Children from three years up want a robot figure that does things by itself. We need a battery-driven walking toy robot with a dart cannon on its right shoulder and a picture projector in its right hand. Switched on, it strides forward on a smooth floor, swings its arms in step with its legs, plays sounds, lights its visor and shoulders, and throws a small picture on a wall about a metre away. The child loads and fires the cannon by hand.

Children will hold the legs while it runs, force the arms round and pull at the hands and feet. None of this may break it. It must meet ISO 8124-1, and its cells must be reachable only with a tool.

This is a cheap product. The maker is a plastics moulder with a hand-assembly line. Moulds should open in one straight pull, with side cores only where nothing else works. Assembly means screwdriver, hand press, soldering iron and cement, with no adjusting.

| Target | Value |
|---|---|
| Yearly volume | 100,000 |
| Height, width | at most 270 mm, 220 mm |
| Mass with cells | at most 450 g |
| Supply | 4.5 V from AA cells (IEC LR6, at most 14.5 × 50.5 mm) |
| Walking speed | at least 35 mm/s |
| Slope without tipping over | 8° |
| Force on a foot, any direction | 25 N |
| Force on a hand | 10 N |
| Legs held while running | no damage |
| Dart energy | at most 0.05 J |
| Dart size | must not fit the small-parts cylinder of ISO 8124-1 |

# The design

**What the brief really loads**

Walking is light work. The hard cases come from the child: 25 N sideways on a foot, 10 N on a hand, and legs held with the motor running. The first sizes the legs, the last sizes the drive.

**Walking without lifting a foot**

| Question | Option | Verdict |
|---|---|---|
| Gait | Lift each foot in turn | Each foot's inner edge is 4 mm from the middle, so the body's weight falls outside the standing foot. It would need a sway mechanism. |
| | Driven wheels, dummy legs | Rolls, but doesn't stride. |
| | Sliding feet on one-way wheels | Chosen: both feet stay down. |
| Reduction, 108:1 | Spur gears only | At 3.6:1 a stage, three stages give 47:1, so it takes four. |
| | Worm and one spur pair | Chosen: two stages, and the motor stands upright in the chest. |
| Arms | A second motor | Adds a motor, a reduction and leads. |
| | A link from each leg | Chosen. |

Each toe wheel has a 13-tooth ratchet and a pawl that falls by its own weight. One foot grips while the other rolls ahead. The hips are 90 mm above the ankles. A crank of 3 mm throw works each leg 25 mm above the hip, so a leg swings asin(3/25) = 6.9° each way and a foot moves 21.6 mm. A parallel link beside each lever keeps the sole level.

The motor runs at 7,500 rpm, the crank at 7,500/108 = 69 rpm. Two strokes a turn give 50 mm/s. A ratchet can lose one tooth a step, 44/13 = 3.4 mm on the floor, which leaves 42 mm/s.

**From motor to foot, and what gives way first**

The worm has one start at module 0.5 and 5 mm pitch diameter, a lead angle of 5.7°. I take 0.35 for the efficiency of the whole train.

| At the crank | N mm |
|---|---|
| Walking, 0.3 × 108 × 0.35 | 11 |
| Motor's rated torque, 0.7 × 108 × 0.35 | 26 |
| Stall on tired cells (3.6 V), 2.4 × 108 × 0.35 | 91 |

The output gear therefore drives the crank shaft through a toothed clutch with 45° flanks, closed by a spring. At 8 N and 4.2 mm mean radius, with friction of 0.2, it slips at 8 × 4.2 × 1.5 = 50 N mm. That is well above walking and well below stall. In mid-stride a held foot then feels about 50/3 × 25/90 = 4.6 N. Near the ends of a stroke the crank acts as a toggle and the force rises.

**Legs that a child can pull**

An ABS leg shell alone would have to carry the hip and the crank slot as well as the load. Each leg instead has a lever of PA6-GF30 inside its shells, a channel 10 × 9.5 mm below the hip. With 25 N sideways at the floor, the bending stress is 25 × 106/58 = 46 MPa, against about 110 MPa at break when moist.

Both levers rock on one 5 mm steel shaft through the gearbox. It sees 25 × 111/12.3 = 226 MPa, where drawn C10C yields at about 300 MPa; a 4 mm shaft would see 442 MPa.

The foot is 88 mm long with axles 63 mm apart. The heel wheel touches 30.5 mm behind the hip. With the centre of mass taken 130 mm up and 7 mm behind the hips, because of the cells, it tips backward at atan(23.5/130) = 10°.

**Arms that can be forced**

A pin on each leg lever pulls a link to a 7 mm crank at the shoulder. The arm swings about 31° in all, against the leg's 14°. The crank grips the arm's journal through two O-rings, estimated to slip at 0.13 N m, so a forced arm loads the linkage no further than that. A pin under the shoulder stops it 23° either side of mid-stride.

**Cannon and projector**

The spring is 0.28 N/mm, compressed 10.8 mm when loaded and 2.1 mm after its 8.7 mm stroke. The energy is ½ × 0.28 × (10.8² − 2.1²) = 16 mJ. The small-parts cylinder has a diagonal of 65.3 mm, so the dart is 68 mm long. The price is a tail that stands 19.5 mm out behind the cannon when loaded, a thin stiff rod that a child can fall on or catch in an eye. Before release the cowl, still short in the model that follows, must be lengthened to cover it, and the slope and loading by a push on the dart's head tested with it. The tab on top is the catch itself, pressed 2 mm to fire.

The projector's lens has a 5.5 mm radius in acrylic, so f = 5.5/0.49 = 11.2 mm. The film sits just beyond that.

**Materials and processes at 100,000 a year**

| Pieces | Material | Process | What it asks of the shape |
|---|---|---|---|
| Body, limb, foot, cannon and gearbox shells, trim | ABS, some sprayed silver | injection moulding | 1.3 mm walls on most shells, split at a seam; side openings lie in the seam; the gun needs a side core |
| Leg levers, leg links | PA6-GF30 | injection moulding | channel open to one side |
| Worm, output gear, clutch, cranks, wheels, pawls, arm linkage, catch, plunger | acetal | injection moulding | even walls; the worm and arm crank need side cores |
| Worm wheel | PA6 | injection moulding | recessed web |
| Windows; lens | PC; acrylic | injection moulding | gate on a hidden flange or rim |
| Treads; darts | TPE; PP | injection moulding | treads stretched over their wheels |
| Shafts, axles, pins | steel C10C, nickelled | cold heading | plain rounds with one collar, flats, knurls and rolled grooves |
| Springs | spring steel | coiling | closed ends |
| Cell contacts | steel DC01, nickelled | stamping | flat, with pressed bosses |
| Projector film | PET | die cutting | one flat sets it upright |
| Sound board | FR4 | etched, parts placed | all parts on one side |

Bought parts include a size 130 motor, a 28 mm speaker, a slide switch, four LEDs, O-rings, connectors, clips and screws.

**Power and wires**

Three cells lie side by side in a 44.4 × 56 mm bay in the back. Ribs 6.8 mm apart let a plus cap through to its contact but stop the flat end of a reversed cell. The door has three tabs and a captive screw. The switch works a transistor and carries no load. The motor has its own 0.25 A resettable fuse behind the clutch.

Leads of 0.8 mm run through a duct beside the gearbox and along a slot in each shoulder journal, where they twist little. The legs have no wires. Plugs differ in poles, so only the three like lamp leads can be swapped.

**Building it into the back shell**

1. Close the gearbox round motor, gears and clutch, and press on the cranks.
2. Build the feet and legs, hang them on the hip shaft and fit the clips.
3. Build the arms, helmet and cannon.
4. Lay switch, gearbox with legs, arms, helmet and board in the torso back. Each arm's link snaps on its lever.
5. Plug in every lead while the front is open, then close it with five screws from behind.
6. Cement the cannon in its bracket.

Those five screws also open the torso for repair.

**Check against the brief**

| Target | Verdict |
|---|---|
| Height, width | met: 237 mm to the cannon's tab, 197 mm over the forearms |
| Mass | estimated at 360 g; to be weighed |
| Supply | met: three AA cells, 4.5 V |
| Speed | 42 to 50 mm/s by geometry at 4.5 V; grip to be tested |
| Slope | about 10° estimated; to be tested |
| 25 N on a foot | lever and shaft hold in bending by calculation; the twist from a sideways pull at the toe (25 × 49 = 1,225 N mm on an open channel, which may need diagonal ribs), the crank pins (25 × 111/25 = 111 N from a fore-and-aft pull at the end of a stroke), the leg links (25 × 49/12 = 102 N of thrust from a downward pull at the toe, where a moist link 2.8 mm thick, if hinged at both ends, buckles at about 70 N, so they may need a rib or more thickness), the ankle pins and the lugs to be worked out and tested |
| 10 N on a hand | to be tested; the thin wall round the upper arm's neck is the doubtful spot: its stress must be calculated, and the wall thickened if it is too high |
| Legs held | clutch slips at about half of stall torque; the higher force near the ends of a stroke, and wear, to be tested |
| Arms forced round | friction rings slip, then a pin stops the arm; to be tested |
| Dart energy | 0.016 J calculated; to be tested |
| Dart size | met: 68 mm against 65.3 mm |
| Arms in step, sounds, lit visor and shoulders | linkage, speaker and lamps are drawn; loudness, and brightness through the smoked windows, to be tested |
| Picture at a metre | to be tested; focus depends on tenths of a millimetre and nothing is adjusted, so the tolerances from film to lens must first be added up |
| ISO 8124-1 | to be tested, with the dart's tail covered |
| Cells only with a tool | met: the door is held by a screw |
| 100,000 a year, cheap product | processes suit the volume; not costed, and the buyer has yet to be asked for a target price |

Weak spots still open: the wheels roll freely forward, so the robot rolls away if set facing downhill. Either the heel wheels get a brake or the buyer agrees to do without; I have no answer yet. The stretched treads grow a little over 14 mm, so the toes ride slightly high. The arm's slip torque depends on O-rings staying dry, and must be measured with greasy ones too. The chest window has no lamp.

design.py (build123d, millimetres) builds the pieces and their assembly, and ends with product, the parts list, where each made piece names the folder of its shop programs. Its other words: bodies: what moves as one, the first standing still; joins: how the copies of a body hold; joints: a tree, each at 0 in the pose drawn; stops: copies that meet at the end of a range; loops: pins that close a linkage; couples: gears, screws, belts and cables; followers: pushed along until they touch; rolls: how it runs on the floor; springs: their two ends; cables: drawn only; order: each copy with the way it comes from, and how far; show: about six seconds of the product at work; along: threaded on before the wire is fixed; beside: lies by the product; yearly: how many are made in a year; spec: the ratings, loads, sizes and flows of such a product; drives: what moves each axis. Part 1 of 4:

FILE: design.py
"""Walking toy robot with a dart cannon on its right shoulder and a projector in its right hand.

It faces -y, and its left is +x. A pair of shells is drawn on its parting plane, XY: side 1 lies toward +Z,
side -1 toward -Z. A shell's rows are (y, x0, x1, depth of side -1, depth of side 1, fullness).
"""

import math
from bisect import bisect
from functools import cache
from itertools import accumulate

from build123d import *


# ---------------------------------------------------------------- sizes: mouldings and screws
WALL = 1.3
SHELL_DRAFT, WALL_DRAFT, RIB_DRAFT = 2, 1, 0.6
RIB = 1.1  # at its free edge
BEVEL = 0.55  # run of an armour plate's edge for each millimetre of rise
LINE_W, LINE_DEEP = 0.5, 0.35  # panel lines
PANE_SUNK, PANE_BACK, PANE_LAP, PANE_GAP = 0.5, 2.6, 1.4, 0.1  # windows: face and back below the skin, flange, play
SCREW_D, SCREW_L, SCREW_HEAD, SCREW_HEAD_H = 2.3, 8, 4.4, 1.9  # pan-head tapping screw
PIVOT_SCREW_D, PIVOT_SCREW_L, PIVOT_WASHER = 2, 5, 6.4  # washer-head tapping screw
PILOT, PIVOT_PILOT, CLEAR = 1.8, 1.6, 2.5
POST_D, WELL_D, WELL_BORE, WELL_FLOOR, SPIGOT = 4.4, 7.2, 5, 1.4, 0.8  # a post's end is piloted in the well's
LEAD_IN = 0.6  # at the mouth of a seat in a seam
LAMP_D, LAMP_FLANGE, LAMP_POST = 3, 3.8, 6.2  # 3 mm LED


def centred(rows, x=0):
    """Rows from (y, half width, depth of side -1, depth of side 1, fullness)."""
    return tuple((y, x - half, x + half, *rest) for y, half, *rest in rows)


def both(half):
    """An outline from its +x half."""
    return (*half, *((-x, y) for x, y in reversed(half) if x))


def flipped(outline):
    return tuple((-x, y) for x, y in reversed(outline))


def pair(outline):
    return outline, flipped(outline)


def oblong(x0, x1, y0, y1):
    return (x0, y0), (x1, y0), (x1, y1), (x0, y1)


def polar(radius, angle, x=0, y=0):
    return x + radius * math.cos(math.radians(angle)), y + radius * math.sin(math.radians(angle))


# ---------------------------------------------------------------- sizes: helmet (x across, y up, z to the front)
HELMET = centred((
    (184.5, 9, 10, 17, 0.62), (186.5, 14, 14, 21, 0.62), (190, 18, 17.5, 23, 0.64), (196, 20.3, 20.5, 24, 0.68),
    (205, 21, 22, 24.5, 0.68), (214, 20.5, 21.5, 22.5, 0.66), (221, 18.3, 19, 18.5, 0.62), (226, 14, 14.5, 13.5, 0.6),
    (229, 9, 9.5, 8.5, 0.58), (230.3, 4.5, 5, 4.5, 0.58),
))  # fmt: skip
VISOR = both(((0, 216.7), (8, 216.2), (14, 214.4), (16.2, 211), (16.5, 205), (15, 199.7), (11.5, 196.4), (8, 195.6), (4.8, 197.2), (0, 197.6)))
VISOR_Z, VISOR_RIM = 10, 2.2
CREST = both(((5.5, 222), (9, 223.3), (9.3, 227), (7.5, 236)))
BROW = both(((0, 223.6), (4.8, 223.8), (6.6, 225.2), (5.6, 227.7), (3.4, 229), (0, 229.3)))
CHIN = both(((9.5, 186), (6, 195.6)))
CHIN_FACE = both(((6.4, 187.3), (4.5, 195)))
CHIN_VENT = both(((3.7, 190.5), (3, 194.2)))
CHEEK = ((10.5, 186.5), (17, 189.5), (22.5, 196), (22.5, 199), (17.5, 198.5), (13, 194.5), (8, 193.6))
EAR_Z, EAR_STEPS = 208, ((19, 21.8), (14, 24))  # (diameter, distance from the middle)
NECK_D, NECK_FLANGE, NECK_FLANGE_T = 14, 18, 1.2
HELMET_SCREWS = both(((7.5, 221.5),))
HELMET_LAMP = (0, 207)
COLLAR_Z = 184.4  # the floor of the collar, on which the helmet stands

# ---------------------------------------------------------------- sizes: torso (x across, y up, z to the front)
TORSO = centred((
    (85.5, 26, 19, 21.5, 0.8), (89, 26.5, 20.3, 23.5, 0.8), (96, 28, 21.5, 25.5, 0.78), (104, 30.3, 22.3, 27.5, 0.77),
    (112, 31, 22.5, 28.5, 0.77), (120, 29.5, 22.5, 28, 0.78), (127, 28.4, 22.5, 27.5, 0.78), (134, 30.5, 23, 29, 0.75),
    (141, 34.5, 23.3, 31, 0.71), (149, 37.5, 23.7, 32, 0.73), (160, 38.7, 24, 31.3, 0.82), (170, 38.7, 24, 29.7, 0.88),
    (176, 38.7, 23, 26, 0.88), (181, 38.7, 21, 18.5, 0.88), (186, 38.6, 16.5, 10.5, 0.88), (190, 38.4, 12, 5.5, 0.88),
))  # fmt: skip
TORSO_TOP = TORSO[-1][0]
COLLAR = both(((11, COLLAR_Z), (16, 185.8), (20, 189.2), (22.3, 196), (22.3, 205)))
YOKE = ((21.5, 185), (24, 184.2), (36.8, 182.6), (36.8, 188.6), (24, 188.6))
CROTCH_X, CROTCH_Z = 11, 97.5
HIP_OPENING = ((CROTCH_X, 70), (45, 70), (45, 110), (28, 107.8), (17, 101), (CROTCH_X, CROTCH_Z))
BELT = both(((7.5, 104), (10, 106.3), (20, 107), (26, 109.8), (36, 111), (36, 121.5), (26, 120.5), (20, 118), (14, 118.5), (8, 116.5)))
BELT_POUCH = ((22, 112.5), (36, 113), (36, 117.5), (23.5, 116))
BELT_SLOT, FLANK_SLOT, TORSO_SLOT_W = ((17.5, 120.2), (24.8, 122.8)), ((24.9, 140.3), (27.3, 143.3)), 1.4
CROTCH_PLATE, HIP_LINE = both(((16, 86.6), (16, 96), (10.4, 98.8), (10.4, 106))), ((15.2, 99), (15.2, 106.2))
BADGE = (0, 112.3, 12)  # x, y, diameter
BUCKLE = both(((5.3, 119.3), (5.3, 124.5), (8, 126.5), (8.6, 133), (4.8, 138)))
BUCKLE_PAD = both(((3, 128.3), (4.6, 131), (3.3, 135.6)))
BUCKLE_STRAP = both(((2.3, 119.8), (2.3, 126.3)))
UPPER_RIB = both(((0, 136), (9.5, 132.8), (14.5, 136.6), (19, 141.5), (21.8, 147.6), (13, 152.6), (0, 148)))
LOWER_RIB = ((7, 127.5), (15.3, 127), (20.5, 131.3), (24.5, 136.3), (18.5, 143.5), (7, 134))
FLANK_PLATE = ((23.5, 142.5), (27, 139), (42, 142), (42, 153), (36.5, 153.5), (30, 149.8), (24.5, 148))
WINDOW_FRAME = both(((2.2, 140.8), (16.8, 158.8), (17.2, 162.8), (13.5, 165.6)))
FRAME_PIP = ((4, 164.8), (7.4, 164.8), (6.1, 167.7), (5.3, 167.7))
CHEST_WINDOW = both(((0, 144), (1.8, 145.2), (7, 152), (11.8, 158.4), (13, 161), (11, 162.4), (5, 162.5), (0, 162.5)))
CHEST_WINDOW_Z = 24
BREASTPLATE = both(((13.7, 166.5), (18.1, 163.2), (17.9, 158.4), (14.6, 153.7), (23, 149.6), (29.5, 151.6), (36, 157.1), (36.2, 176.5), (33.5, 181), (21.5, 182.6), (17, 180.2), (5.4, 180.6), (3.3, 178.2)))
BREAST_GAP, BREAST_T, BREAST_RISE = 0.1, 1.3, 2.1  # its back, its face and its outer panels, above the skin
PECTORAL = ((21.3, 165), (26.5, 160.5), (33.8, 165), (34.2, 175.5), (32, 178.8), (22.3, 180), (20.3, 177.3), (21.5, 172))
EYE_SOCKET = ((23.2, 166.3), (27.8, 164.8), (31.5, 169), (32.3, 175.8), (24.3, 174.5))
EYE = ((23.3, 167), (26, 165.5), (29, 166.8), (29.8, 170.5), (27.5, 173), (23.5, 173.2))
CHEST_DOTS = ((0, 170.6, 8.4), (15.8, 170.5, 7), (-15.8, 170.5, 7))  # x, y, diameter
DOT_RIM, BREAST_LINES = 1.2, (((17.3, 179.4), (17, 172.5)), ((14.2, 169.3), (11.8, 167.3)))
POD = ((22.6, 184.3), (37.6, 184.3), (37.9, 196.8), (33, 198.8), (22.6, 199.4))
POD_FRONT, POD_BACK, POD_SUNK = 11, 9, 0.5
POD_FACE = ((24, 193.3), (31, 192.8), (36.4, 190.8), (36.5, 195.8), (32.7, 197.4), (24, 198))
POD_RINGS, POD_RING_D, POD_BAR = ((26.8, 195.7), (33.4, 194.6)), 3.8, oblong(29.7, 30.5, 193.3, 197.2)
BRACKET_FRONT, BRACKET_BACK, BRACKET_EYE = 3, 8, 7.4  # the cannon's bracket
YOKE_SCREW, FLANK_SCREW = (30.5, 185.5), (30.6, 147)
EYE_SCREW = (-YOKE_SCREW[0], YOKE_SCREW[1], -BRACKET_BACK)  # it clamps the bracket's eye on its post
TORSO_SCREWS = ((*YOKE_SCREW, -1.5), EYE_SCREW, *((x, y, 7) for x, y in both((FLANK_SCREW,))), (0, 91, 7))  # x, y, z of the joint

# The back and all that lies in the torso
PACK = both(((27, 123.5), (27, 150.5), (32.5, 153), (32.5, 180), (29.5, 183.5)))
PACK_ROOT, PACK_DEPTH = 6, 31.7
CELL_D, CELL_L, CELL_PITCH = 14.3, 50.3, 14.7  # IEC LR6 (AA): 14.5 x 50.5 at most, plus cap 5.5 at most, minus flat 7 at least
CELLS = (-1, 0, 1)
BAY_X, BAY_LOW, BAY_HIGH, BAY_FLOOR, BAY_WALL = 22.2, 125.5, 181.5, 15.4, 1.3
DOOR_SEAT = PACK_DEPTH - WALL - 0.1
DOOR_TABS, DOOR_TAB_W, DOOR_TAB_L = (131.5, 158, 175.5), 6, 2.1
DOOR_SCREW, DOOR_EAR, DOOR_EAR_ROOT, DOOR_EAR_T = (27, 158), 7.4, 14, 2.2
DOOR_RIB_H, DOOR_LIP_H, DOOR_LIP_X = 4.2, 3, 21.3  # ribs between the cells, and a lip down the screw's side
CAPTIVE_D, CAPTIVE_L, CAPTIVE_WAIST, CAPTIVE_WAIST_L = 2.5, 6, 1.8, 3.2  # M2.5
RETAINER_D, RETAINER_BORE, RETAINER_T = 4.8, 2, 0.4
NUT_FLATS, NUT_H, NUT_FLOOR = 5, 2, 1.7  # ISO 4032 M2.5
EAR_SEAT = DOOR_SEAT + WALL - DOOR_EAR_T
CONTACT_T, CONTACT_H, CONTACT_W, CONTACT_CORNER, CONTACT_SLOT = 0.3, 14.6, 8.8, 0.6, 0.6
BRIDGE_H = 3.6  # the band that joins two contacts, over the guides between them
PAD_D, PAD_H = 2.2, 0.7  # the boss that a plus cap touches, and that centres a spring
GATE = 6.8  # between a contact's guides: a plus cap or a spring passes, a reversed cell stops 0.7 short of the boss
CELL_DEPTH = BAY_FLOOR + CONTACT_H / 2
LUG_X, LUG_W, LUG_L, LUG_HOLE = -1.3, 2.6, 4.6, 1.2  # an end contact's solder lug
SPEAKER_Z, SPEAKER_SEAT = 109.5, 18
SPEAKER_D = 28  # outside diameter
SPEAKER_H = 5  # depth over all
SPEAKER_RIM = 2  # width of the gasket on the rim
SPEAKER_RIM_H = 0.6  # gasket thickness
SPEAKER_TRAY = 2.6  # basket depth, rim to floor
SPEAKER_FLOOR = 22  # diameter of the basket's floor
SPEAKER_CUP = 13.5  # magnet cup diameter
SPEAKER_VENT = 2.2  # vents in the floor
GRILLE_PITCH, GRILLE_W, GRILLE_L = 3.4, 1.6, (13, 19, 21, 19, 13)
TORSO_RIB = 1.3  # the ribs that carry gearbox, arms and switch
BOARD_W, BOARD_H, BOARD_T, BOARD_CORNER, BOARD_Z, BOARD_SEAT = 52, 17, 1.2, 1, 163.8, 17.8
BOARD_HOLE_X, BOARD_HOLE_Y = 15.6, -5.2
SOCKET_PITCH, SOCKET_DEEP, SOCKET_HIGH, SOCKET_PINS, SOCKET_GAP = 1.5, 6, 3.7, 5, 1.2  # JST ZH, side entry; its pins stand SOCKET_PINS behind its mouth
PLUG_L, PLUG_SUNK = 5.4, 3.8
SOCKET_POLES = {"back": 6, "left": 2, "helmet": 2, "motor": 4, "right": 2, "projector": 3}  # from left to right; only like leads have like plugs
SOCKET_STEPS = [(poles + 1) * SOCKET_PITCH + SOCKET_GAP for poles in SOCKET_POLES.values()]
SOCKETS = {name: sum(SOCKET_STEPS) / 2 - end + step / 2 for name, step, end in zip(SOCKET_POLES, SOCKET_STEPS, accumulate(SOCKET_STEPS))}
DUCT_X, DUCT_TOP, DUCT_END = 17, 165.4, 13  # it leads the wires of the back shell forward, between gearbox and arm link
GUTTER = (3, 9, 131, 152)  # x from and to, y from and to: it leads them up behind the gearbox
SWITCH_X, SWITCH_Z, SWITCH_TRAVEL = 20.6, 125.2, 2  # SWITCH_X: the back of its body
SWITCH_L, SWITCH_W, SWITCH_H, SWITCH_LEVER = 8.6, 4.4, 4.5, (2, 1.5, 4)
KNOB_W, KNOB_H, KNOB_TIP = 4, 3.5, 33.5

# ---------------------------------------------------------------- sizes: drive and legs (x to the back, y up, z to the left)
HIP_Y, HIP_Z, LEG_L, LINK_GAP = -6, 111, 90, 12  # LINK_GAP, from lever to parallel link
ANKLE_Z, LINK_Y = HIP_Z - LEG_L, HIP_Y + LINK_GAP
CRANK_RISE, THROW = 25, 3
CRANK_Z = HIP_Z + CRANK_RISE
MODULE, WHEEL_TEETH, PINION_TEETH, GEAR_TEETH, SHIFT = 0.5, 30, 10, 36, 0.3  # 108 to 1
TOOTH_THIN, PINION_THIN, GEAR_THIN = 0.06, 0.02, 0.1  # backlash
WORM_D, WORM_L, WORM_THIN = 5, 10.3, 0.2  # pitch diameter, length, thinning of its thread
IDLER_WAY = 131  # from the crank shaft to the worm wheel
IDLER_Y, IDLER_Z = polar(MODULE * (PINION_TEETH + GEAR_TEETH) / 2, IDLER_WAY, HIP_Y, CRANK_Z)
MOTOR_Y, MOTOR_Z = IDLER_Y + (MODULE * WHEEL_TEETH + WORM_D) / 2, IDLER_Z + 8.6
MOTOR_D, MOTOR_FLATS, MOTOR_L, MOTOR_CAP, MOTOR_BOSS, MOTOR_SHAFT, MOTOR_SHAFT_L = 20.1, 15.1, 25, 5, 6.1, 2, 9.5  # size 130
MOTOR_REAR_D, MOTOR_REAR_L = 10, 2  # its rear bearing
WORM_Z = IDLER_Z - 4.5  # its lower end
CASE = ((-17.5, 116), (-11.5, 105.5), (11.3, 105.5), (11.3, 152), (8.6, 155), (8.6, 180), (-15.7, 180), (-15.7, 155.3), (-20, 153), (-24, 148), (-24, 140), (-17.5, 131))
CASE_W, CASE_WALL = 12, 1.5  # each half
CASE_SCREWS, CASE_LUGS, CASE_LUG_D, CRADLES = ((-11, 120.5), (5.2, 128), (5.2, 146)), (123.5, 150.5), 4, (158, 170)
WHEEL_W, PINION_END, GEAR_HUB, GEAR_FACE, CLUTCH_END, CLUTCH_D, DOG = 3.4, 8.2, 0.9, (4.8, 7.6), 10.2, 12, 0.8  # the slipping gear stays 1 off the worm
CLUTCH_SEAT, CRANK_SEAT, GEAR_PLAY = GEAR_FACE[1] + 0.1, CLUTCH_END + 0.1, 0.12
SHAFT_D, SHAFT_END, SHAFT_COLLAR, PIN_D, PRESS = 3, 14.6, (-9.8, -8.6, 5.6), 2, 0.06
SHAFT_FLAT = 1.05  # from the axis: both ends are flatted on one side, which sets the cranks half a turn apart
SHAFT_FLATS = ((-SHAFT_END, 0.1 - CRANK_SEAT), (CLUTCH_SEAT, SHAFT_END))
CRANK_D, CRANK_HUB, CRANK_PIN, CRANK_FACE = 11, 5.4, 4, 15.7
LEVER_X, LINK_X, LEVER_T, LEVER_W, LINK_W, EYE_D = 16, 21.2, 2.8, 10, 5.4, 9.2
LEVER_WEB, LEVER_DEEP, LEVER_SHALLOW, LEVER_TAPER = 1.6, 9.5, 5, -30
HIP_D, HIP_PLAY, HIP_BOSS, HIP_END = 5, 0.1, 9, 27.3  # one steel shaft carries both legs
CLIP_GROOVE, CLIP_D, CLIP_T = 4, 9, 0.7  # DIN 6799, size 4
CLIP_X = LEVER_X + LEVER_DEEP + 0.1
HIP_GROOVES = [(middle - CLIP_T / 2 - 0.02, middle + CLIP_T / 2 + 0.02) for middle in (-CLIP_X - CLIP_T / 2, CLIP_X + CLIP_T / 2)]
STUB_D, JOURNAL_D, PLAY = 8, 5, 0.2
STUB_END, JOURNAL_END = LINK_X - 0.15, LINK_X + LEVER_T + 0.15
EAR_L, ARM_CRANK_R, ARM_PIN, ARM_LINK_T, ARM_EYE = 13, 7, 4, 2.4, 7.6  # the arms swing twice as far as the legs
SNAP_EYE, SNAP_MOUTH = 9, 3.5  # the arm link snaps on the lever's pin with 20 N and 1.2% of strain
ARM_LINK_X = LEVER_X + LEVER_T + 0.3
FOOT_X = 28
LEG_SEAM = (FOOT_X + 0.052 * ANKLE_Z, -0.052)  # the legs splay by 3 degrees
LEG = (
    (7, -24, 17, 23.5, 22.3, 0.8), (20, -27.5, 18.5, 23.1, 22.5, 0.8), (30, -29, 18.5, 21.2, 21.3, 0.8), (40, -29, 17.5, 17.8, 18.5, 0.76),
    (50, -27.8, 15.5, 15, 16, 0.73), (60, -27.3, 13.7, 13.4, 14.2, 0.74), (68, -27.3, 13, 13, 13.8, 0.76), (78, -27.8, 13, 13, 14.2, 0.78),
    (88, -27.2, 13, 12.7, 14.4, 0.82), (96, -24.6, 13, 12.4, 14, 0.82), (101, -20.5, 12.8, 12, 11.5, 0.82), (106, -15, 12.2, 11.2, 6, 0.82),
    (111, -12, 11.2, 10, 3.8, 0.82),
)  # fmt: skip
THIGH_TOP = {-1: ((-40, 105), (30, 105)), 1: ((-40, 106.2), (1.5, 106.2), (30, 100.4))}  # the cut across each shell
ANKLE_BOSS, KNEE_BOSS = (HIP_Y, ANKLE_Z, 20, 25.6), (-8, 70.5, 13.5, 17.3)  # x, y, diameter, height over the seam
HEM = ((-40, 39.5), (-28, 38), (-22.5, 34), (-17.3, 22), (-15.5, 14.5), (-10, 10.3), (-2, 10.3), (3.5, 14.5), (5.5, 22), (11, 29.5), (28, 33), (28, 0), (-40, 0))
KNEE_GUARD = ((-34, 66.6), (-18.5, 66.2), (-16, 79), (-20.5, 84), (-26, 86), (-34, 86.5))
CUFF = ((-34, 50.6), (-14, 50.6), (-13, 63), (20, 62.5), (20, 64.8), (-34, 65.3))
SHIN_BAND = oblong(-34, -14, 42, 49.6)
SHIN_PLATE = ((-13, 12), (8, 12), (7, 32), (3.5, 45), (0.5, 59.5), (-3, 61.5), (-12, 62), (-15.5, 59), (-17, 45), (-19, 33))
THIGH_PAD = ((-20, 83), (-5, 83), (-4, 96), (-8, 100), (-15, 99.5), (-19, 95))
SHIN_VENTS, THIGH_VENTS, VENT_W = [((-10.5, y), (-1.5, y)) for y in (39, 45)], [((-14, y), (-8, y)) for y in (88, 92, 96)], 1.4
LEG_SCREWS, LEG_PEGS, LEG_PEG_D = ((-23, 46), (-15.8, 95.5)), (50, 86), 4

# ---------------------------------------------------------------- sizes: feet (rows run upward, about the y that is named)
TOE_Y, SEAM_Z, SOLE_Z = -35, 7, 2.5
TOE = centred((
    (3, 24.1, 27, 19.8, 0.78), (SEAM_Z, 24, 26.8, 19.6, 0.78), (14, 23.6, 25.5, 18.6, 0.78), (18, 23, 23.5, 16.6, 0.76),
    (24, 21, 19, 12.9, 0.72), (29, 17, 15, 9.8, 0.66), (32.5, 11.8, 11, 7, 0.6), (34.5, 5, 6, 3, 0.58),
))  # fmt: skip
HEEL = centred((  # its length keeps the robot upright on a slope of 10 degrees
    (3, 20.7, 39.2, 24, 0.8), (SEAM_Z, 20.6, 39, 23.8, 0.8), (15, 20.1, 34, 23.1, 0.8), (24, 18.8, 24, 21.3, 0.8),
    (31, 17, 20, 19.8, 0.8), (37, 15.2, 19, 18.3, 0.8),
))  # fmt: skip
SOLE_TOE = centred(((SOLE_Z, 21.7, 24, 13.5, 0.78), (4.5, 23.3, 26, 17.3, 0.78), (SEAM_Z, 24, 26.8, 19.6, 0.78), (11, 24.4, 27.2, 20, 0.78)))
SOLE_HEEL = centred(((SOLE_Z, 18.6, 37.8, 21, 0.8), (4.5, 20, 38.7, 23, 0.8), (SEAM_Z, 20.6, 39, 23.8, 0.8), (11, 21, 39.4, 24.2, 0.8)))
TOE_BAND = both(((0, -42.8), (13, -42.4), (16, -41), (27, -44), (27, -25), (17, -25), (14.5, -31.5), (8, -35.5), (0, -36.5)))
TOE_BAND_END, TOE_BAND_Z = oblong(19.5, 27, -32, -22.5), (21, 13)
TOE_GROOVES, TOE_GROOVE_L, TOE_GROOVE_W = (-47.6, -51.4), 22.6, 1.5
FOOT_MOUTH = both(((12.2, -14.4), (12.2, 1), (9.5, 11.4)))
WHEEL_D, TREAD_W, TREAD_T, AXLE_Z, TOE_AXLE = 14, 8, 1.5, 6.8, -38.5
TREAD_STRETCH = 0.6  # its hole is so much smaller than its wheel
HEEL_WHEEL_D, HEEL_AXLE, HEEL_AXLE_L = 11, 24.5, 13
HEEL_AXLE_Z = AXLE_Z - (WHEEL_D - HEEL_WHEEL_D) / 2
RATCHET_D, RATCHET_ROOT, RATCHET_TEETH, RATCHET_X = 10, 7.8, 13, (4.2, 6.7)
PAWL_AT = (10, 5.7)  # from the axle
PAWL = ((0.1, 4.05), (2.3, 4.95), (8, 4.6), (10, 4), (10, 7.4), (4.5, 7.2), (3.5, 12), (-2, 12), (-2, 7), (0, 5.6))  # about the axle
PAWL_X, PAWL_STOP, PAWL_LIFT = 4.7, (1.5, 14.2), 13  # its inner face; the rib over it, from the axle; the angle at which they meet
LUG_LAP, AXLE_L, ANKLE_PIN_D = 1.2, 27, 2.5  # a pin lies LUG_LAP deep in each lug
FOOT_SCREWS, FOOT_JOINT = both(((6.5, -19),)), 19

# ---------------------------------------------------------------- sizes: arms (x outward, y up the arm, z to its front)
SHOULDER_Z, ARM_TILT, ELBOW_BEND, ELBOW = 175, 24, 45, (71.5, -36)
SHOULDER = (
    (-30.5, 41.5, 51.5, 6, 4.5, 0.8), (-28.5, 39.3, 55, 12, 9, 0.8), (-23, 38, 58.5, 17.5, 13.8, 0.8), (-16, 37.5, 60.5, 21, 17, 0.8),
    (-7, 37.5, 62.5, 22.5, 19.3, 0.8), (2, 37.5, 63.5, 20.5, 17.7, 0.8), (8, 38, 61.7, 17, 14, 0.78), (13, 39.8, 58, 11, 8.5, 0.76),
    (15, 43, 55, 5, 4, 0.76),
)  # fmt: skip
SHOULDER_X = 39.3  # its flat inner face
SHOULDER_WINDOW = ((50, 2.2), (54.2, 1.3), (56.2, -2.5), (55.2, -10), (53.6, -16.5), (52, -19.2), (48.8, -21.3), (45.6, -19.2), (44.1, -16.5), (43.4, -10), (43.3, -2), (45.6, 1.4))
SHOULDER_WINDOW_Z, WINDOW_PADS, WINDOW_PAD_H = 7, ((45.2, 54.4, -2.6), (45.2, 53.3, -9.3), (45.8, 51.8, -15.6)), 4  # from x, to x, y
SHOULDER_FRAME = ((41.5, 2), (45, 4.8), (55.5, 4.8), (58.5, -2.5), (57.3, -12), (54.3, -22), (49, -24), (42.8, -22), (41.5, -12))
SHOULDER_CREST, SHOULDER_PAD = oblong(46, 54, 7.5, 21), ((41.8, -35), (54, -35), (51.5, -26.3), (43.3, -26.3))
SHOULDER_SCREWS, SHOULDER_LAMP = ((49.5, 8), (47, -25)), (50, -11)
DELTOID, DELTOID_TILT, DELTOID_R, DELTOID_H = (60, -9), 15, 12.5, 7.3
DELTOID_LINE = ((57, -16.3), (60.3, -17))
ARM_WALL = 1.3
LIMB = (
    (-40.5, 68.5, 74.5, 3, 3, 0.58), (-37, 66, 77, 5.3, 5.3, 0.58), (-30, 64, 77.3, 6.3, 6.3, 0.58), (-22, 61, 75, 6.8, 6.8, 0.58),
    (-14, 60.3, 71.8, 6.5, 6.5, 0.58), (-7, 62, 68.8, 4.8, 4.8, 0.58), (-3.5, 62.6, 66.6, 3, 3, 0.58),
)  # fmt: skip
KEY, KEY_FLANGE, KEY_FLANGE_T, WIRE_WAY = 9.4, 13, 1.5, 4  # the square necks that the shoulder shells trap
ELBOW_BAR, ELBOW_BAR_L, ELBOW_RIB_X, ELBOW_RIB = 4.3, 10.2, 8.2, 1.6
ELBOW_SLOT = ((-7.3, 1.4), (3, 1.4), (6.6, 5.5), (6.6, 16), (-9.3, 16), (-9.3, 5.5))
JOURNAL_OD, JOURNAL_SLOT, JOURNAL_START, JOURNAL_RIB_X, JOURNAL_COLLAR = 8, 2.4, 24.8, 32, 11  # finished leads are laid in its slot
SLEEVE_D, SLEEVE_COLLAR, SLEEVE_END = 11, 12.6, 35  # the arm crank's hub
RING_BORE, RING_CORD, RING_SQUEEZE, RING_GROOVE, RINGS_X = 5.5, 1.5, 0.3, 2.1, (27.2, 30.6)  # the pair slips at about 0.13 N m
ARM_STOP, STOP_PIN_R, STOP_PIN_D, STOP_PIN_END = 23, 14, 7, 36.3  # degrees from mid-stride, and the pin under each shoulder

# Forearms: x to the left, y back from the elbow, z up
PROJECTOR_YAW = 17
RIGHT_FOREARM = centred((
    (-40, 15, 15, 15, 0.56), (-34, 17.2, 17, 17, 0.56), (-26, 18.8, 18.7, 18.3, 0.57), (-16, 19.5, 19.3, 18.6, 0.57),
    (-6, 18.2, 18, 17, 0.57), (2, 15.2, 14.6, 14, 0.58), (7.5, 11.6, 10.3, 10, 0.58), (11, 6.5, 5, 5, 0.58),
))  # fmt: skip
RIDGE = ((-1.5, -37), (2, -27), (0.5, -14), (0, -3), (-9, -3), (-9.5, -14), (-11, -27), (-7.5, -37))
RIDGE_X = -4.5
RIDGE_FLARE = tuple((RIDGE_X + x, y) for x, y in both(((6.5, -32), (9.3, -24), (7, -15), (8, -8), (6.5, -4.5))))
STRIP = tuple((RIDGE_X + x, y) for x, y in both(((2.2, -29), (3.9, -26), (2.1, -20), (2.1, -15.5), (2.7, -13.5), (1.9, -11.5), (1.9, -6.5))))
STRIP_HEAD = tuple((RIDGE_X + x, y) for x, y in both(((1.5, -27.8), (2.7, -25.8), (1.3, -21.5))))
STRIP_BACK, STRIP_FACE = 0.9, 2.3  # above the skin
SIDE_PLATE = ((12.5, -1), (11.5, -12), (15, -18), (17, -26), (26, -26), (26, -1))
WRIST_LUG = ((14.3, -37.5), (24, -37.5), (24, -29), (16.5, -29))
CUFF_LINE = ((-25, -27.5), (25, -27.5))  # round both forearms
RIGHT_FOREARM_SCREWS = both(((10, -20),))
BEZEL = (
    (13.6, 37), (13.6, 38.2), (12.5, 38.2), (12.4, 41), (11.2, 42.3), (10.2, 42.3), (9.9, 41.6), (7, 44.2), (6.6, 44.2),
    (6.4, 46.5), (3.6, 46.5), (3.6, 45.2), (5.1, 45.2), (5.15, 42.8), (9.2, 40), (11, 40), (11.1, 37),
)  # fmt: skip
BEZEL_RIBS, BEZEL_D = 20, 25
LENS_D, LENS_RIM, LENS_R, LENS_SEAT, LENS_T = 6.8, 10, 5.5, 45.2, 1.3  # focal length 11.2
SLIDE_AT, SLIDE_D, SLIDE_T, TUBE_STEP, TUBE_END, TUBE_NECK = 34, 7.1, 0.2, 32.6, 25.7, 7.6
TUBE_KEY_W, TUBE_KEY_R, SLIDE_FLAT = 2.4, 6.8, 2.9  # they keep the projector from turning
LEFT_FOREARM = centred((
    (-41, 11.5, 11.5, 12, 0.58), (-38, 14.5, 14.5, 15.5, 0.58), (-28, 17.8, 17.5, 18, 0.58), (-16, 19, 18.5, 18.4, 0.57),
    (-6, 17.8, 17.6, 16.7, 0.57), (2, 15.4, 14.8, 14, 0.58), (7.5, 12.5, 10.5, 10, 0.58), (11, 7, 5, 5, 0.58),
), 2)  # fmt: skip
FIST = ((-59, -6.8, 8.1, 11.2, 11.2, 1.05), (-56, -9.7, 8.4, 12, 12, 1.05), (-50, -10.3, 8.5, 12.2, 12.2, 1.05), (-42, -9.5, 8.5, 11.7, 11.7, 0.95), (-35, -8, 8.5, 10, 10, 0.8))
FINGER_H, FINGER_RISE, FINGER_ROOT = 5.8, 0.6, -48
THUMB = ((-56, -4, 0.8, 15.3, 15.3, 0.85), (-53, -4.5, 2.3, 16.8, 16.8, 0.85), (-48, -2, 5, 16.3, 16.3, 0.85), (-43, -0.5, 6.5, 14.5, 14.5, 0.85), (-39, 0.5, 6.5, 13, 13, 0.85))
NUMBER_PLATE, CHEVRON_PLATE = ((-3, -26), (15, -26), (13, -13), (-1, -13)), ((2, -38.5), (10, -38.5), (13.5, -29), (-1.5, -29))
ELBOW_CUFF, WRIST_PLATE = ((-24, -11), (28, -11), (28, -3), (-24, -3)), ((-22, -36.5), (-11.3, -36.5), (-13.5, -29), (-22, -29))
INNER_PLATE, KNUCKLE_LINE = ((-22, -26), (-14.3, -26), (-12.5, -18), (-9.5, -12), (-10.5, -7), (-22, -7)), ((4.6, -62), (4.6, -53.5), (7, -50))
LEFT_FOREARM_SCREWS = ((2, -16), (-1.5, -45.5))
GUN_X = 8.7  # the gun: x down, y back, z outward from GUN_X
GUN = centred(((-58.5, 7.7, 12.5, 12.5, 0.96), (-52, 8.6, 14.2, 14.2, 0.96), (-45, 9, 15.5, 15.5, 0.96), (-31, 8.4, 16.5, 16.5, 0.96), (-23.5, 6.8, 15.5, 15.5, 0.96)))
GUN_PANELS = (both(((3, -55), (4.5, -46))), both(((4.5, -43), (4, -29))))
GUN_LINES = (((-11, -44.5), (11, -44.5)), *pair(((5.6, -52.5), (11, -52.5))))
GUN_BARRELS, GUN_BARREL_D = ((-4.3, 5.8, 61), (4.4, 4.4, 63)), 3.8  # across, outward, tip
GUN_PEG_Y, GUN_PEG_D = -52, 4

# ---------------------------------------------------------------- sizes: cannon (x across, y to the back, z up, from its axis)
CANNON_X, CANNON_Z, CANNON_R, CANNON_FRONT, CANNON_BACK = -42.5, 214, 16, -11, 21
RAIL_R, RAIL_FROM, RAIL_TO, RAIL_UP, RAIL_DOWN = 17.3, -6, 8, 6, 8.5
SIGHT, SIGHT_H, GUARD, GUARD_H = oblong(-3.3, 3.3, -3, 10), 17.5, oblong(-7.2, 7.2, 8.2, 17.8), 19
GUARD_CHEEK, CHEEK_H, CANNON_LINES = oblong(4, 6.8, 5.4, 8.6), 17.8, (-7, 3)  # the lines run round the barrel
COWL = ((18, 8.2), (17.9, 13.5), (17.5, 14), (17.3, 21), (16.8, 25.5), (15.2, 30), (12.5, 33), (9, 34.3))  # radius, y
MUZZLE_R, MUZZLE_TIP, MUZZLE_FLANGE = 12.6, 14, (13.9, 8.1, 9.3)  # flange: radius, back, front
BARRELS, BARREL_RING, BARREL_D, BARREL_CLOCK, BORE = 6, 8.4, 5.4, 20, 7.7
CANNON_SCREWS = both(((9.8, 2),))
CATCH_Y, CATCH_T, CATCH_W, CATCH_TOP, CATCH_TAB, CATCH_TRAVEL, CATCH_LOW = 10.9, 3, 9, 23, 4.8, 2, -7
DART_D, DART_HEAD, DART_NECK, DART_TIP, DART_COLLAR = 4.4, 7, 2.6, -14.2, -3
DART_L, DART_WEDGE = 68, 3  # too long for the small-parts cylinder of ISO 8124-1, whose diagonal is 65.3
DART_TAIL, DART_WAY, DART_FLIGHT = DART_TIP + DART_L, DART_D + 0.6, DART_L + 7  # loaded, its tail stands out behind the cowl
SPARE_DARTS, SPARE_TURN = ((40, 62), (47.5, 60)), -20  # three are supplied: two lie behind the left heel
PLUNGER_D, PLUNGER_L, PLUNGER_T, BULKHEAD_GAP = 9.4, 4, 1.3, 0.25
BULKHEAD_Y = CATCH_Y - BULKHEAD_GAP - RIB
CRADLE_ARC = 54
STRUT, BRACKET_FOOT = ((-37.7, 197.3), (-32.5, 190.6), (-23.5, 190.6), (-30.8, 200.8)), oblong(-38.4, -21.5, TORSO_TOP + 0.05, 191.6)

# ---------------------------------------------------------------- sizes: springs (wire, outside, coils, free, fitted)
CLUTCH_SPRING = (0.6, 5.4, 6, 12.7, GEAR_HUB - SHAFT_COLLAR[1])  # 6 to 8 N: the clutch slips at 0.05 N m, and the motor gives 0.09 on cells at 3.6 V
CELL_SPRING = (0.4, 4.6, 4, 8.5, BAY_HIGH - BAY_LOW - CELL_L - 2 * CONTACT_T - PAD_H)  # 2 to 4 N on cells of 49.2 to 50.5, and elastic when solid
DART_SPRING = (0.5, 7, 8, 22, BULKHEAD_Y - 0.05 - DART_COLLAR - PLUNGER_T)
CATCH_SPRING = (0.3, 3, 7, 10, CANNON_R - WALL - 0.1 + CATCH_LOW)

CRANK_ANGLE = 34  # the stride as drawn: the left crank pin, from the top toward the back

# ---------------------------------------------------------------- features that the mouldings share
FAR = 45  # further from a parting than any shell reaches


def slope(angle):
    return math.tan(math.radians(angle))


def between(rows, keys, key):
    """The row at key, on straight lines between the given ones."""
    i = min(max(bisect(keys, key), 1), len(keys) - 1)
    t = min(max((key - keys[i - 1]) / (keys[i] - keys[i - 1]), 0), 1)
    return [a + (b - a) * t for a, b in zip(rows[i - 1], rows[i])]


def strides(rows):
    return [math.hypot(b[0] - a[0], max(abs(v - u) for u, v in zip(a[1:5], b[1:5]))) for a, b in zip(rows, rows[1:])]


@cache
def faired(rows):
    """Many rows, on curves that pass through the given ones and never overshoot them."""
    steps = strides(rows)
    rates = [[(v - u) / h for u, v in zip(a, b)] for a, b, h in zip(rows, rows[1:], steps)]
    inner = [[2 * p * q / (p + q) if p * q > 0 else 0 for p, q in zip(a, b)] for a, b in zip(rates, rates[1:])]
    ways, fine = [rates[0], *inner, rates[-1]], []
    for k, h in enumerate(steps):
        for t in (i / 20 for i in range(20)):
            weights = (1 + 2 * t) * (1 - t) ** 2, t * (1 - t) ** 2 * h, t * t * (3 - 2 * t), t * t * (t - 1) * h
            columns = zip(rows[k], ways[k], rows[k + 1], ways[k + 1])
            fine.append([sum(w * v for w, v in zip(weights, column)) for column in columns])
    return [*fine, rows[-1]]


def stations(rows, inset):
    """Evenly spaced rows of the body that lies inset below the skin (above it, if negative)."""
    fine = faired(rows)
    ys, (first, last) = [r[0] for r in fine], (rows[0][0], rows[-1][0])
    ball = [polar(inset, 10 * k) for k in range(19)]
    low, high = (max, min) if inset > 0 else (min, max)
    moved = []
    for row in fine:
        y = row[0] + inset * (1 - 2 * (row[0] - first) / (last - first))
        near = [(between(fine, ys, y + dy), d) for dy, d in ball if first - 1e-6 <= y + dy <= last + 1e-6]
        sizes = [high(r[i] - d for r, d in near) for i in (2, 3, 4)]
        moved.append([y, low(r[1] + d for r, d in near), *sizes, row[5]])
    run = [0, *accumulate(strides(moved))]
    count = min(max(round(run[-1] / 4.5), 11), 26)
    return [between(moved, run, run[-1] * k / count) for k in range(count + 1)]


def arch(row, side, past, draft, lean, seam):
    """Half of a section, from x1 over to x0. It starts past the parting, and narrows and leans by its draft."""
    y, x0, x1, *depths, full = row
    middle, half, high = (x0 + x1) / 2, (x1 - x0) / 2, depths[side > 0]
    narrow = min(draft * high, 0.3 * half)
    quarter = [(half, -past), (half - narrow * full, full * high), (full * (half - narrow), high)]
    poles = [*quarter, *((-x, z) for x, z in reversed(quarter))]
    points = [(middle + x, y + lean * z, seam[0] + seam[1] * y + side * z) for x, z in poles]
    return Edge.make_bspline(points, [0, 0, 0, 0, 1, 1, 2, 2, 2, 2], 3)


@cache
def form(rows, side, inset=0, seam=(0, 0)):
    """A smooth solid through rows: one side, with draft, or for side 0 the whole. seam: the parting's z and slope."""
    middle, span = (rows[0][0] + rows[-1][0]) / 2, (rows[-1][0] - rows[0][0]) / 2
    wires, draft = [], slope(SHELL_DRAFT)
    for row in stations(rows, inset):
        if side:
            edge = arch(row, side, 0.5 + 0.07 * inset, draft, draft * (middle - row[0]) / span, seam)
            wires.append(Wire([edge, Edge.make_line(edge @ 1, edge @ 0)]))
        else:
            wires.append(Wire([arch(row, way, 0, 0, 0, seam) for way in (1, -1)]))
    return Solid.make_loft(wires)


def grown(outline, by):
    """An outline with every side moved outward."""
    corners = list(zip(outline[-1:] + outline[:-1], outline, outline[1:] + outline[:1]))
    by *= math.copysign(1, sum(a[0] * b[1] - b[0] * a[1] for a, b, _ in corners))
    moved = []
    for a, b, c in corners:
        p, q = (Vector(v[1] - u[1], u[0] - v[0]).normalized() for u, v in ((a, b), (b, c)))
        shift = (p + q) * (by / (1 + p.dot(q)))
        moved.append((b[0] + shift.X, b[1] + shift.Y))
    return tuple(moved)


def prism(outline, z0, z1, draft=-WALL_DRAFT, radius=0, smooth=False):
    """An outline at z0, drawn to z1. It widens on its way by a positive draft. smooth: a curve through the points."""
    wires = []
    for z, by in ((z0, 0), (z1, abs(z1 - z0) * slope(draft))):
        points = [(x, y, z) for x, y in grown(outline, by)]
        if smooth:
            knots = [0, *accumulate(math.dist(a, b) for a, b in zip(outline, outline[1:] + outline[:1]))]
            wires.append(Wire([Edge.make_spline(points, periodic=True, parameters=knots)]))
        else:
            face = Face(Wire.make_polygon(points))
            wires.append((face.fillet_2d(radius, face.vertices()) if radius else face).outer_wire())
    return Solid.make_loft(wires, ruled=True)


def peg(x, y, d, z0, z1, draft=RIB_DRAFT):
    """A round of diameter d at z0 that widens toward z1 by a positive draft."""
    base, length = Plane((x, y, z0), x_dir=(0.6, 0.8, 0), z_dir=(0, 0, z1 - z0)), abs(z1 - z0)
    if not draft:
        return Solid.make_cylinder(d / 2, length, base)
    return Solid.make_cone(d / 2, d / 2 + length * slope(draft), length, base)


def rod(start, end, d, side=1):
    """A round between two points in the parting plane."""
    way = Vector(end) - Vector(start)
    return Solid.make_cylinder(d / 2, way.length, Plane(start, x_dir=(0, 0, -side), z_dir=way))


def block(x0, x1, y0, y1, z0, z1):
    return Solid.make_box(abs(x1 - x0), abs(y1 - y0), abs(z1 - z0), Plane((min(x0, x1), min(y0, y1), min(z0, z1))))


def half_space(side, seam=(0, 0)):
    """All that lies on one side of the parting."""
    return Plane((0, 0, seam[0]), x_dir=(1, 0, 0), z_dir=(0, -seam[1], 1)) * block(-300, 300, -300, 300, 0, side * 2 * FAR)


def plate(skin, outline, side, rise=1, way=1, base=0, bevel=BEVEL):
    """The column under an armour plate, bevelled where it stands on the skin; way -1 gives a sunk panel's."""

    steps = [4 if math.dist(a, b) > 10 else 2 for a, b in zip(outline, outline[1:] + outline[:1])]

    def sides(ring):
        return [[(a[0] + (b[0] - a[0]) * k / n, a[1] + (b[1] - a[1]) * k / n) for k in range(n + 1)] for a, b, n in zip(ring, ring[1:] + ring[:1], steps)]

    @cache
    def height(x, y):
        return max([1.5, *(side * (point.Z - base) for point, _ in skin.find_intersection_points(Axis((x, y, base), (0, 0, side))))])

    tops = [[height(round(x, 6), round(y, 6)) for x, y in points] for points in sides(outline)]
    low, high = (0.8, rise + 0.4) if way > 0 else (rise + 0.4, 0.8)
    levels = (bevel * low + 0.4, 0, -8), (bevel * low, 1, -low), (-bevel * high, 1, high), (-bevel * high - 0.3, 0, max(map(max, tops)) + high + 8)
    rings = []
    for by, follows, lift in levels:
        runs = [[(x, y, base + side * (follows * z + lift)) for (x, y), z in zip(*run)] for run in zip(sides(grown(outline, way * by)), tops)]
        rings.append(Wire([Edge.make_spline(run, parameters=list(range(len(run)))) for run in runs]))
    return Solid.make_loft(rings, ruled=True)


def armour(rows, side, rise, outlines=(), columns=(), seam=(0, 0), bevel=BEVEL):
    """Plates that stand rise above a shell's skin: bevelled ones from outlines, square-edged ones from columns."""
    base = seam[0] + seam[1] * (rows[0][0] + rows[-1][0]) / 2
    with BuildPart() as plates:
        add([*(plate(form(rows, side, 0, seam), outline, side, rise, 1, base, bevel) for outline in outlines), *columns])
        add(form(rows, side, -rise, seam), mode=Mode.INTERSECT)
    return plates.part


def sunk(rows, side, depth, columns, seam=(0, 0)):
    """What a panel takes out of a shell, down to depth below the skin."""
    with BuildPart() as hollow:
        add(columns)
        add(form(rows, side, depth, seam), mode=Mode.SUBTRACT)
    return hollow.part


def ribbon(points, wide):
    """The outline of a line through the points."""
    normals = [Vector(b[1] - a[1], a[0] - b[0]).normalized() for a, b in zip(points, points[1:])]
    shifts = [(p + q) * (wide / 2 / (1 + p.dot(q))) for p, q in zip(normals[:1] + normals, normals + normals[-1:])]
    one, other = ([(x + way * shift.X, y + way * shift.Y) for (x, y), shift in zip(points, shifts)] for way in (1, -1))
    return (*one, *reversed(other))


def grooves(lines, side, z=-0.3, wide=LINE_W, radius=0):
    """The columns for panel lines and slots, from z outward."""
    return [prism(ribbon(line, wide), side * z, side * FAR, RIB_DRAFT, radius) for line in lines]


def within(room, side, features, seam=(0, 0)):
    """Posts and ribs, cut off where they end in the wall."""
    with BuildPart() as inside:
        add(features)
        add((half_space(side, seam) - room).solids(), mode=Mode.SUBTRACT)
    return inside.part


def rib(x0, x1, y0, y1, side, z=0):
    return prism(oblong(min(x0, x1), max(x0, x1), min(y0, y1), max(y0, y1)), z, z + side * FAR * 0.8, RIB_DRAFT)


def post(x, y, side, z=0):
    return peg(x, y, POST_D, z - side * SPIGOT, z + side * FAR)


def reach(room, x, y, side, radius=1):
    """The z to which a hole can go and stay in a shell's room."""
    spots = [polar(radius, 45 * k + 10, x, y) for k in range(8)]
    hits = [room.find_intersection_points(Axis((*spot, 0), (0, 0, side))) for spot in spots]
    return side * min(max(side * point.Z for point, _ in found) for found in hits)


def pilot(room, x, y, side, z=0):
    """The hole in a post, cored down to the wall, with its lead-in."""
    start = z - side * SPIGOT
    hole = peg(x, y, PILOT, start, reach(room, x, y, side), -RIB_DRAFT)
    return hole.fuse(peg(x, y, PILOT + 0.7, start - side * 0.1, start + side * 0.4, -45))


def well(x, y, side, z=0):
    return peg(x, y, WELL_D, z, z + side * FAR)


def well_hole(x, y, side, z=0):
    """The post's seat, the hole for the screw's shank, and the well for its head."""
    seat = peg(x, y, POST_D + 0.15, z + side * SPIGOT, z - side, 8)
    return seat.fuse(peg(x, y, CLEAR, z, z + side * 3, 0), peg(x, y, WELL_BORE, z + side * (SPIGOT + WELL_FLOOR), z + side * FAR))


def screw_at(x, y, side, z=0):
    """Where the screw sits in a well on that side."""
    return Pos(x, y, z + side * (SPIGOT + WELL_FLOOR)) * Rot(0 if side > 0 else 180, 0, 0)


def lamp_seat(room, x, y):
    """The hole in a lamp's post: a seat for its flange, room for its legs and a slit for its wires."""
    legs = peg(x, y, LAMP_D + 0.3, 1, reach(room, x, y, -1, 1.7), -RIB_DRAFT)
    return legs.fuse(peg(x, y, LAMP_FLANGE + 0.1, -1, 1, 0), prism(oblong(x - 5, x + 5, y - 1, y + 1), -9, 1, WALL_DRAFT))


def window(outline, z):
    """The opening for a pane that starts at z."""
    return prism(outline, z - 3, z + 22, RIB_DRAFT, smooth=True)


def pane(rows, outline, z, face=PANE_SUNK):
    """A window: its face, and its flange behind the wall."""
    behind = form(rows, 1, WALL + PANE_GAP)
    with BuildPart() as flange:
        add(plate(behind, grown(outline, PANE_LAP), 1, 2.4, -1, bevel=0.35))
        add(behind, mode=Mode.INTERSECT)
    with BuildPart() as glass:
        add(prism(grown(outline, -PANE_GAP), z - 3, z + 20, -RIB_DRAFT, smooth=True))
        add(form(rows, 1, face), mode=Mode.INTERSECT)
        add(flange.part)
        add(form(rows, 1, PANE_BACK), mode=Mode.SUBTRACT)
    return glass.part


def turned(profile, axis=Axis.Z):
    """A body of revolution about an axis through the origin, from (radius, distance along the axis)."""
    across = Vector(0.6, 0.8, 0) if axis.direction.Z else Vector(0, 0, 1)
    return Solid.revolve(Face(Wire.make_polygon([across * r + axis.direction * t for r, t in profile])), 360, axis)


def bar(section, x0, x1):
    """A section of (y, z) drawn along x."""
    return Solid.extrude(Face(Wire.make_polygon([(x0, y, z) for y, z in section])), (x1 - x0, 0, 0))


def diamond(across):
    return [polar(across / 2, 90 * k) for k in range(4)]


def half_seat(x0, x1, y, d, side):
    """A seat in the seam for a round that lies along x, with its lead-in."""
    r = d / 2
    mouth = [(y + way * (r + by), side * z) for way, by, z in ((-1, LEAD_IN, -0.1), (-1, -0.4, LEAD_IN + 0.6), (1, -0.4, LEAD_IN + 0.6), (1, LEAD_IN, -0.1))]
    return rod((x0, y, 0), (x1, y, 0), d, side).fuse(bar(mouth, x0, x1))


def collar(x0, x1, d, y=0):
    """A disc on the x axis, whose faces have draft to both sides of the parting."""
    lean = d * slope(RIB_DRAFT)
    wedge = [(x0, 0), (x0 + lean, -d), (x1 - lean, -d), (x1, 0), (x1 - lean, d), (x0 + lean, d)]
    slab = Solid.extrude(Face(Wire.make_polygon([(x, y - d, z) for x, z in wedge])), (0, 2 * d, 0))
    return (slab & rod((x0 - 1, y, 0), (x1 + 1, y, 0), d)).solid()


def mirrored(part, about=Plane.YZ):
    with BuildPart() as other:
        add(mirror(part, about, mode=Mode.PRIVATE))
    return other.part

# ---------------------------------------------------------------- helmet
def ear(way, side, inset):
    """A stepped boss on the helmet's side."""
    (base_d, base_x), (cap_d, cap_x) = EAR_STEPS
    with BuildPart() as boss:
        with BuildSketch(Plane((0, EAR_Z, 0), x_dir=(way, 0, 0), z_dir=(0, way * side, 0))):
            base, cap = base_d / 2 - inset, cap_d / 2 - inset
            Polygon((15, 0), (cap_x - inset, 0), (cap_x - inset - 0.3, cap - 0.6), (cap_x - inset - 0.9, cap),
                    (base_x - inset, cap), (base_x - inset - 0.6, base), (15, base), align=None)  # fmt: skip
        revolve(axis=Axis((0, EAR_Z, 0), (1, 0, 0)))
    return boss.part


@cache
def helmet_body(side, inset=0):
    with BuildPart() as body:
        add(form(HELMET, side, inset))
        add([ear(way, side, inset) for way in (1, -1)])
        add(rod((0, COLLAR_Z - 2.5 - 4 * bool(inset), 0), (0, COLLAR_Z + 5, 0), NECK_D - 2 * inset, side))
    return body.part


def helmet_half(side):
    plates = [armour(HELMET, side, 1.8, [CREST], bevel=0.9)]
    under = COLLAR_Z - WALL - 0.25
    with BuildPart() as half:
        add(helmet_body(side))
        hollows = [helmet_body(side, WALL), half_space(-side)]
        if side > 0:
            plates += [armour(HELMET, side, 0.5, columns=[prism(grown(VISOR, VISOR_RIM), 4, 30, smooth=True)]), armour(HELMET, side, 1, pair(CHEEK))]
            plates += [armour(HELMET, side, 1.8, [CHIN]), armour(HELMET, side, 2.2, columns=[prism(CHIN_FACE, 15, 30, -RIB_DRAFT)])]
            hollows += [sunk(HELMET, side, -1.2, [prism(BROW, 5, 30, WALL_DRAFT, smooth=True), prism(CHIN_VENT, 20, 30, WALL_DRAFT)]), window(VISOR, VISOR_Z)]
        add([*plates, prism(oblong(-NECK_FLANGE / 2, NECK_FLANGE / 2, under - NECK_FLANGE_T, under), 0, side * (NECK_D / 2 + 1), -RIB_DRAFT)])
        add(hollows, mode=Mode.SUBTRACT)
    return half.part


def make_helmet_front():
    with BuildPart() as front:
        add(helmet_half(1))
        add(within(form(HELMET, 1, WALL / 2), 1, [post(x, y, 1) for x, y in HELMET_SCREWS]))
        add([pilot(form(HELMET, 1, WALL), x, y, 1) for x, y in HELMET_SCREWS], mode=Mode.SUBTRACT)
    return front.part


def make_helmet_back():
    with BuildPart() as back:
        add(helmet_half(-1))
        lamp_post = peg(*HELMET_LAMP, LAMP_POST, 0, -FAR)
        add(within(form(HELMET, -1, WALL / 2), -1, [lamp_post, *(well(x, y, -1) for x, y in HELMET_SCREWS)]))
        add([lamp_seat(form(HELMET, -1, WALL), *HELMET_LAMP), *(well_hole(x, y, -1) for x, y in HELMET_SCREWS)], mode=Mode.SUBTRACT)
    return back.part


def make_visor():
    with BuildPart() as visor:
        add(pane(HELMET, VISOR, VISOR_Z))
        split(bisect_by=Plane.XY.offset(VISOR_Z - 0.4))  # it blunts the flange at the temples
    return visor.part


# ---------------------------------------------------------------- torso
def torso_armour(side):
    plates = [armour(TORSO, side, 1, [BELT, *pair(FLANK_PLATE)]), armour(TORSO, side, 1.6, pair(BELT_POUCH))]
    if side > 0:
        eyes = [prism(grown(eye, -0.2), 15, FAR, -RIB_DRAFT, smooth=True) for eye in pair(EYE)]
        with BuildPart() as studs:  # they locate the breastplate
            add(eyes + [peg(x, y, d - 0.3, 22, FAR, -RIB_DRAFT) for x, y, d in CHEST_DOTS])
            add(form(TORSO, side, -0.45), mode=Mode.INTERSECT)
        plates += [studs.part, armour(TORSO, side, 0.6, pair(LOWER_RIB)), armour(TORSO, side, 1.1, [UPPER_RIB])]
        plates += [armour(TORSO, side, 2, [WINDOW_FRAME]), armour(TORSO, side, 1.7, [BUCKLE], [peg(*BADGE, 20, FAR, -RIB_DRAFT)])]
        plates += [armour(TORSO, side, 2.3, [BUCKLE_PAD, BUCKLE_STRAP]), armour(TORSO, side, 1.4, pair(YOKE))]
        plates += [armour(TORSO, side, rise, columns=[prism(outline, 16, FAR, -RIB_DRAFT) for outline in outlines]) for rise, outlines in ((0.6, [CROTCH_PLATE]), (1.6, pair(FRAME_PIP)))]
    return plates


@cache
def torso_body(side, inset=0):
    """The torso with its collar, crotch, shoulder pod and, behind, the pack for the cells."""
    with BuildPart() as body:
        add(form(TORSO, side, inset))
        if not inset:
            add(torso_armour(side))
        beside_crotch = pair(oblong(CROTCH_X - inset, 45, 70, CROTCH_Z - 1.6 + inset))
        cuts = [grown(COLLAR, inset), *(beside_crotch if inset else pair(HIP_OPENING))]
        add([prism(cut, -side * 2, side * FAR, WALL_DRAFT) for cut in cuts], mode=Mode.SUBTRACT)
        depth = (POD_FRONT if side > 0 else POD_BACK) - 1.4 * inset  # a full wall stays under the pod's sunk face
        pod = prism(grown(POD, -inset), -side * 0.3, side * depth, radius=1.9 - inset)
        add(pod if side > 0 else [pod, prism(grown(PACK, -inset), -PACK_ROOT, inset - PACK_DEPTH, radius=3 - inset)])
    return body.part


def bracket_eye(top):
    """The outline of the eye by which the cannon's bracket hangs on a screw post."""
    (x, y, _), half = EYE_SCREW, BRACKET_EYE / 2
    return tuple((x + u, v) for u, v in both(((0.42 * half, y - half), (half, y - 0.42 * half), (half, top))))


def torso_notches(side, by=0):
    """The openings in the seam: neck, shoulder journals and their stop pins, cannon's bracket and switch knob."""
    eye = prism(grown(bracket_eye(TORSO_TOP + 1 + 8 * by), 0.13 + by), -side, side * ((BRACKET_FRONT - 0.5 if side > 0 else BRACKET_BACK) + by), -RIB_DRAFT)
    knob = oblong(25.5, 30 + 8 * by, SWITCH_Z - KNOB_H / 2 - 0.2, SWITCH_Z + KNOB_H / 2 + 0.2)
    (near_y, near_z), (far_y, far_z) = (polar(STOP_PIN_R, ARM_TILT + way * ARM_STOP) for way in (-1, 1))
    arm_stop = oblong(SLEEVE_END - 1, 40 + 8 * by, SHOULDER_Z - near_y - STOP_PIN_D / 2 - 0.4, SHOULDER_Z - far_y + STOP_PIN_D / 2 + 0.4)
    return [
        *(prism(grown(span, by), -side, side * ((far_z if side > 0 else -near_z) + STOP_PIN_D / 2 + by), -RIB_DRAFT) for span in pair(arm_stop)),
        rod((0, COLLAR_Z - 3, 0), (0, COLLAR_Z + 1 + 8 * by, 0), NECK_D + 0.15 + 2 * by, side),
        *(rod((way * SLEEVE_END, SHOULDER_Z, 0), (way * (40 + 8 * by), SHOULDER_Z, 0), JOURNAL_OD + PLAY + 2 * by, side) for way in (1, -1)),
        eye.cut(post(*EYE_SCREW[:2], 1, EYE_SCREW[2])) if side > 0 and not by else eye,
        prism(grown(knob, by), -side, side * ((KNOB_W + SWITCH_TRAVEL) / 2 + 0.4 + by)),
    ]


def torso_half(side, features, hollows):
    """The shell, with the ribs that hold gearbox, arms and switch in the seam."""
    ribs = [rib(SWITCH_X - 0.05 - TORSO_RIB, SWITCH_X - 0.05, SWITCH_Z - 3.5, SWITCH_Z + 3.5, side)]
    ribs += [rib(SWITCH_X + SWITCH_H - 0.2 - TORSO_RIB, SWITCH_X + SWITCH_H - 0.2, SWITCH_Z - 4, SWITCH_Z + 4, side)]
    seats = [block(SWITCH_X + 2, SWITCH_X + SWITCH_H + 0.3, SWITCH_Z - SWITCH_W / 2 - 0.05, SWITCH_Z + SWITCH_W / 2 + 0.05, -side, side * (SWITCH_L / 2 + 0.05))]
    for way in (1, -1):
        top = YOKE_SCREW[1] - (0 if side > 0 else POST_D / 2 + 0.5)  # it runs into the post or the well
        ribs.append(rib(way * JOURNAL_RIB_X, way * (JOURNAL_RIB_X + TORSO_RIB), SHOULDER_Z - 9, top, side))
        seats.append(half_seat(way * (JOURNAL_RIB_X - 1), way * (JOURNAL_RIB_X + 2), SHOULDER_Z, SLEEVE_D + PLAY, side))
        for z in CASE_LUGS:
            ribs.append(rib(way * (CASE_W + 0.3), way * (CASE_W + 0.3 + TORSO_RIB), z - 5.5, z + 4, side))
            seats.append(half_seat(way * CASE_W, way * (CASE_W + 3), z, CASE_LUG_D + 0.1, side))
    ribs.append(rib(-1.2, 1.2, TORSO[0][0], TORSO_SCREWS[-1][1] - 1, side, max(0, side * (TORSO_SCREWS[-1][2] + 1))))
    with BuildPart() as half:
        add(torso_body(side))
        add([torso_body(side, WALL), half_space(-side)], mode=Mode.SUBTRACT)
        add(within(torso_body(side, WALL / 2), side, ribs + features))
        add(torso_notches(side) + seats + hollows, mode=Mode.SUBTRACT)
    return half.part
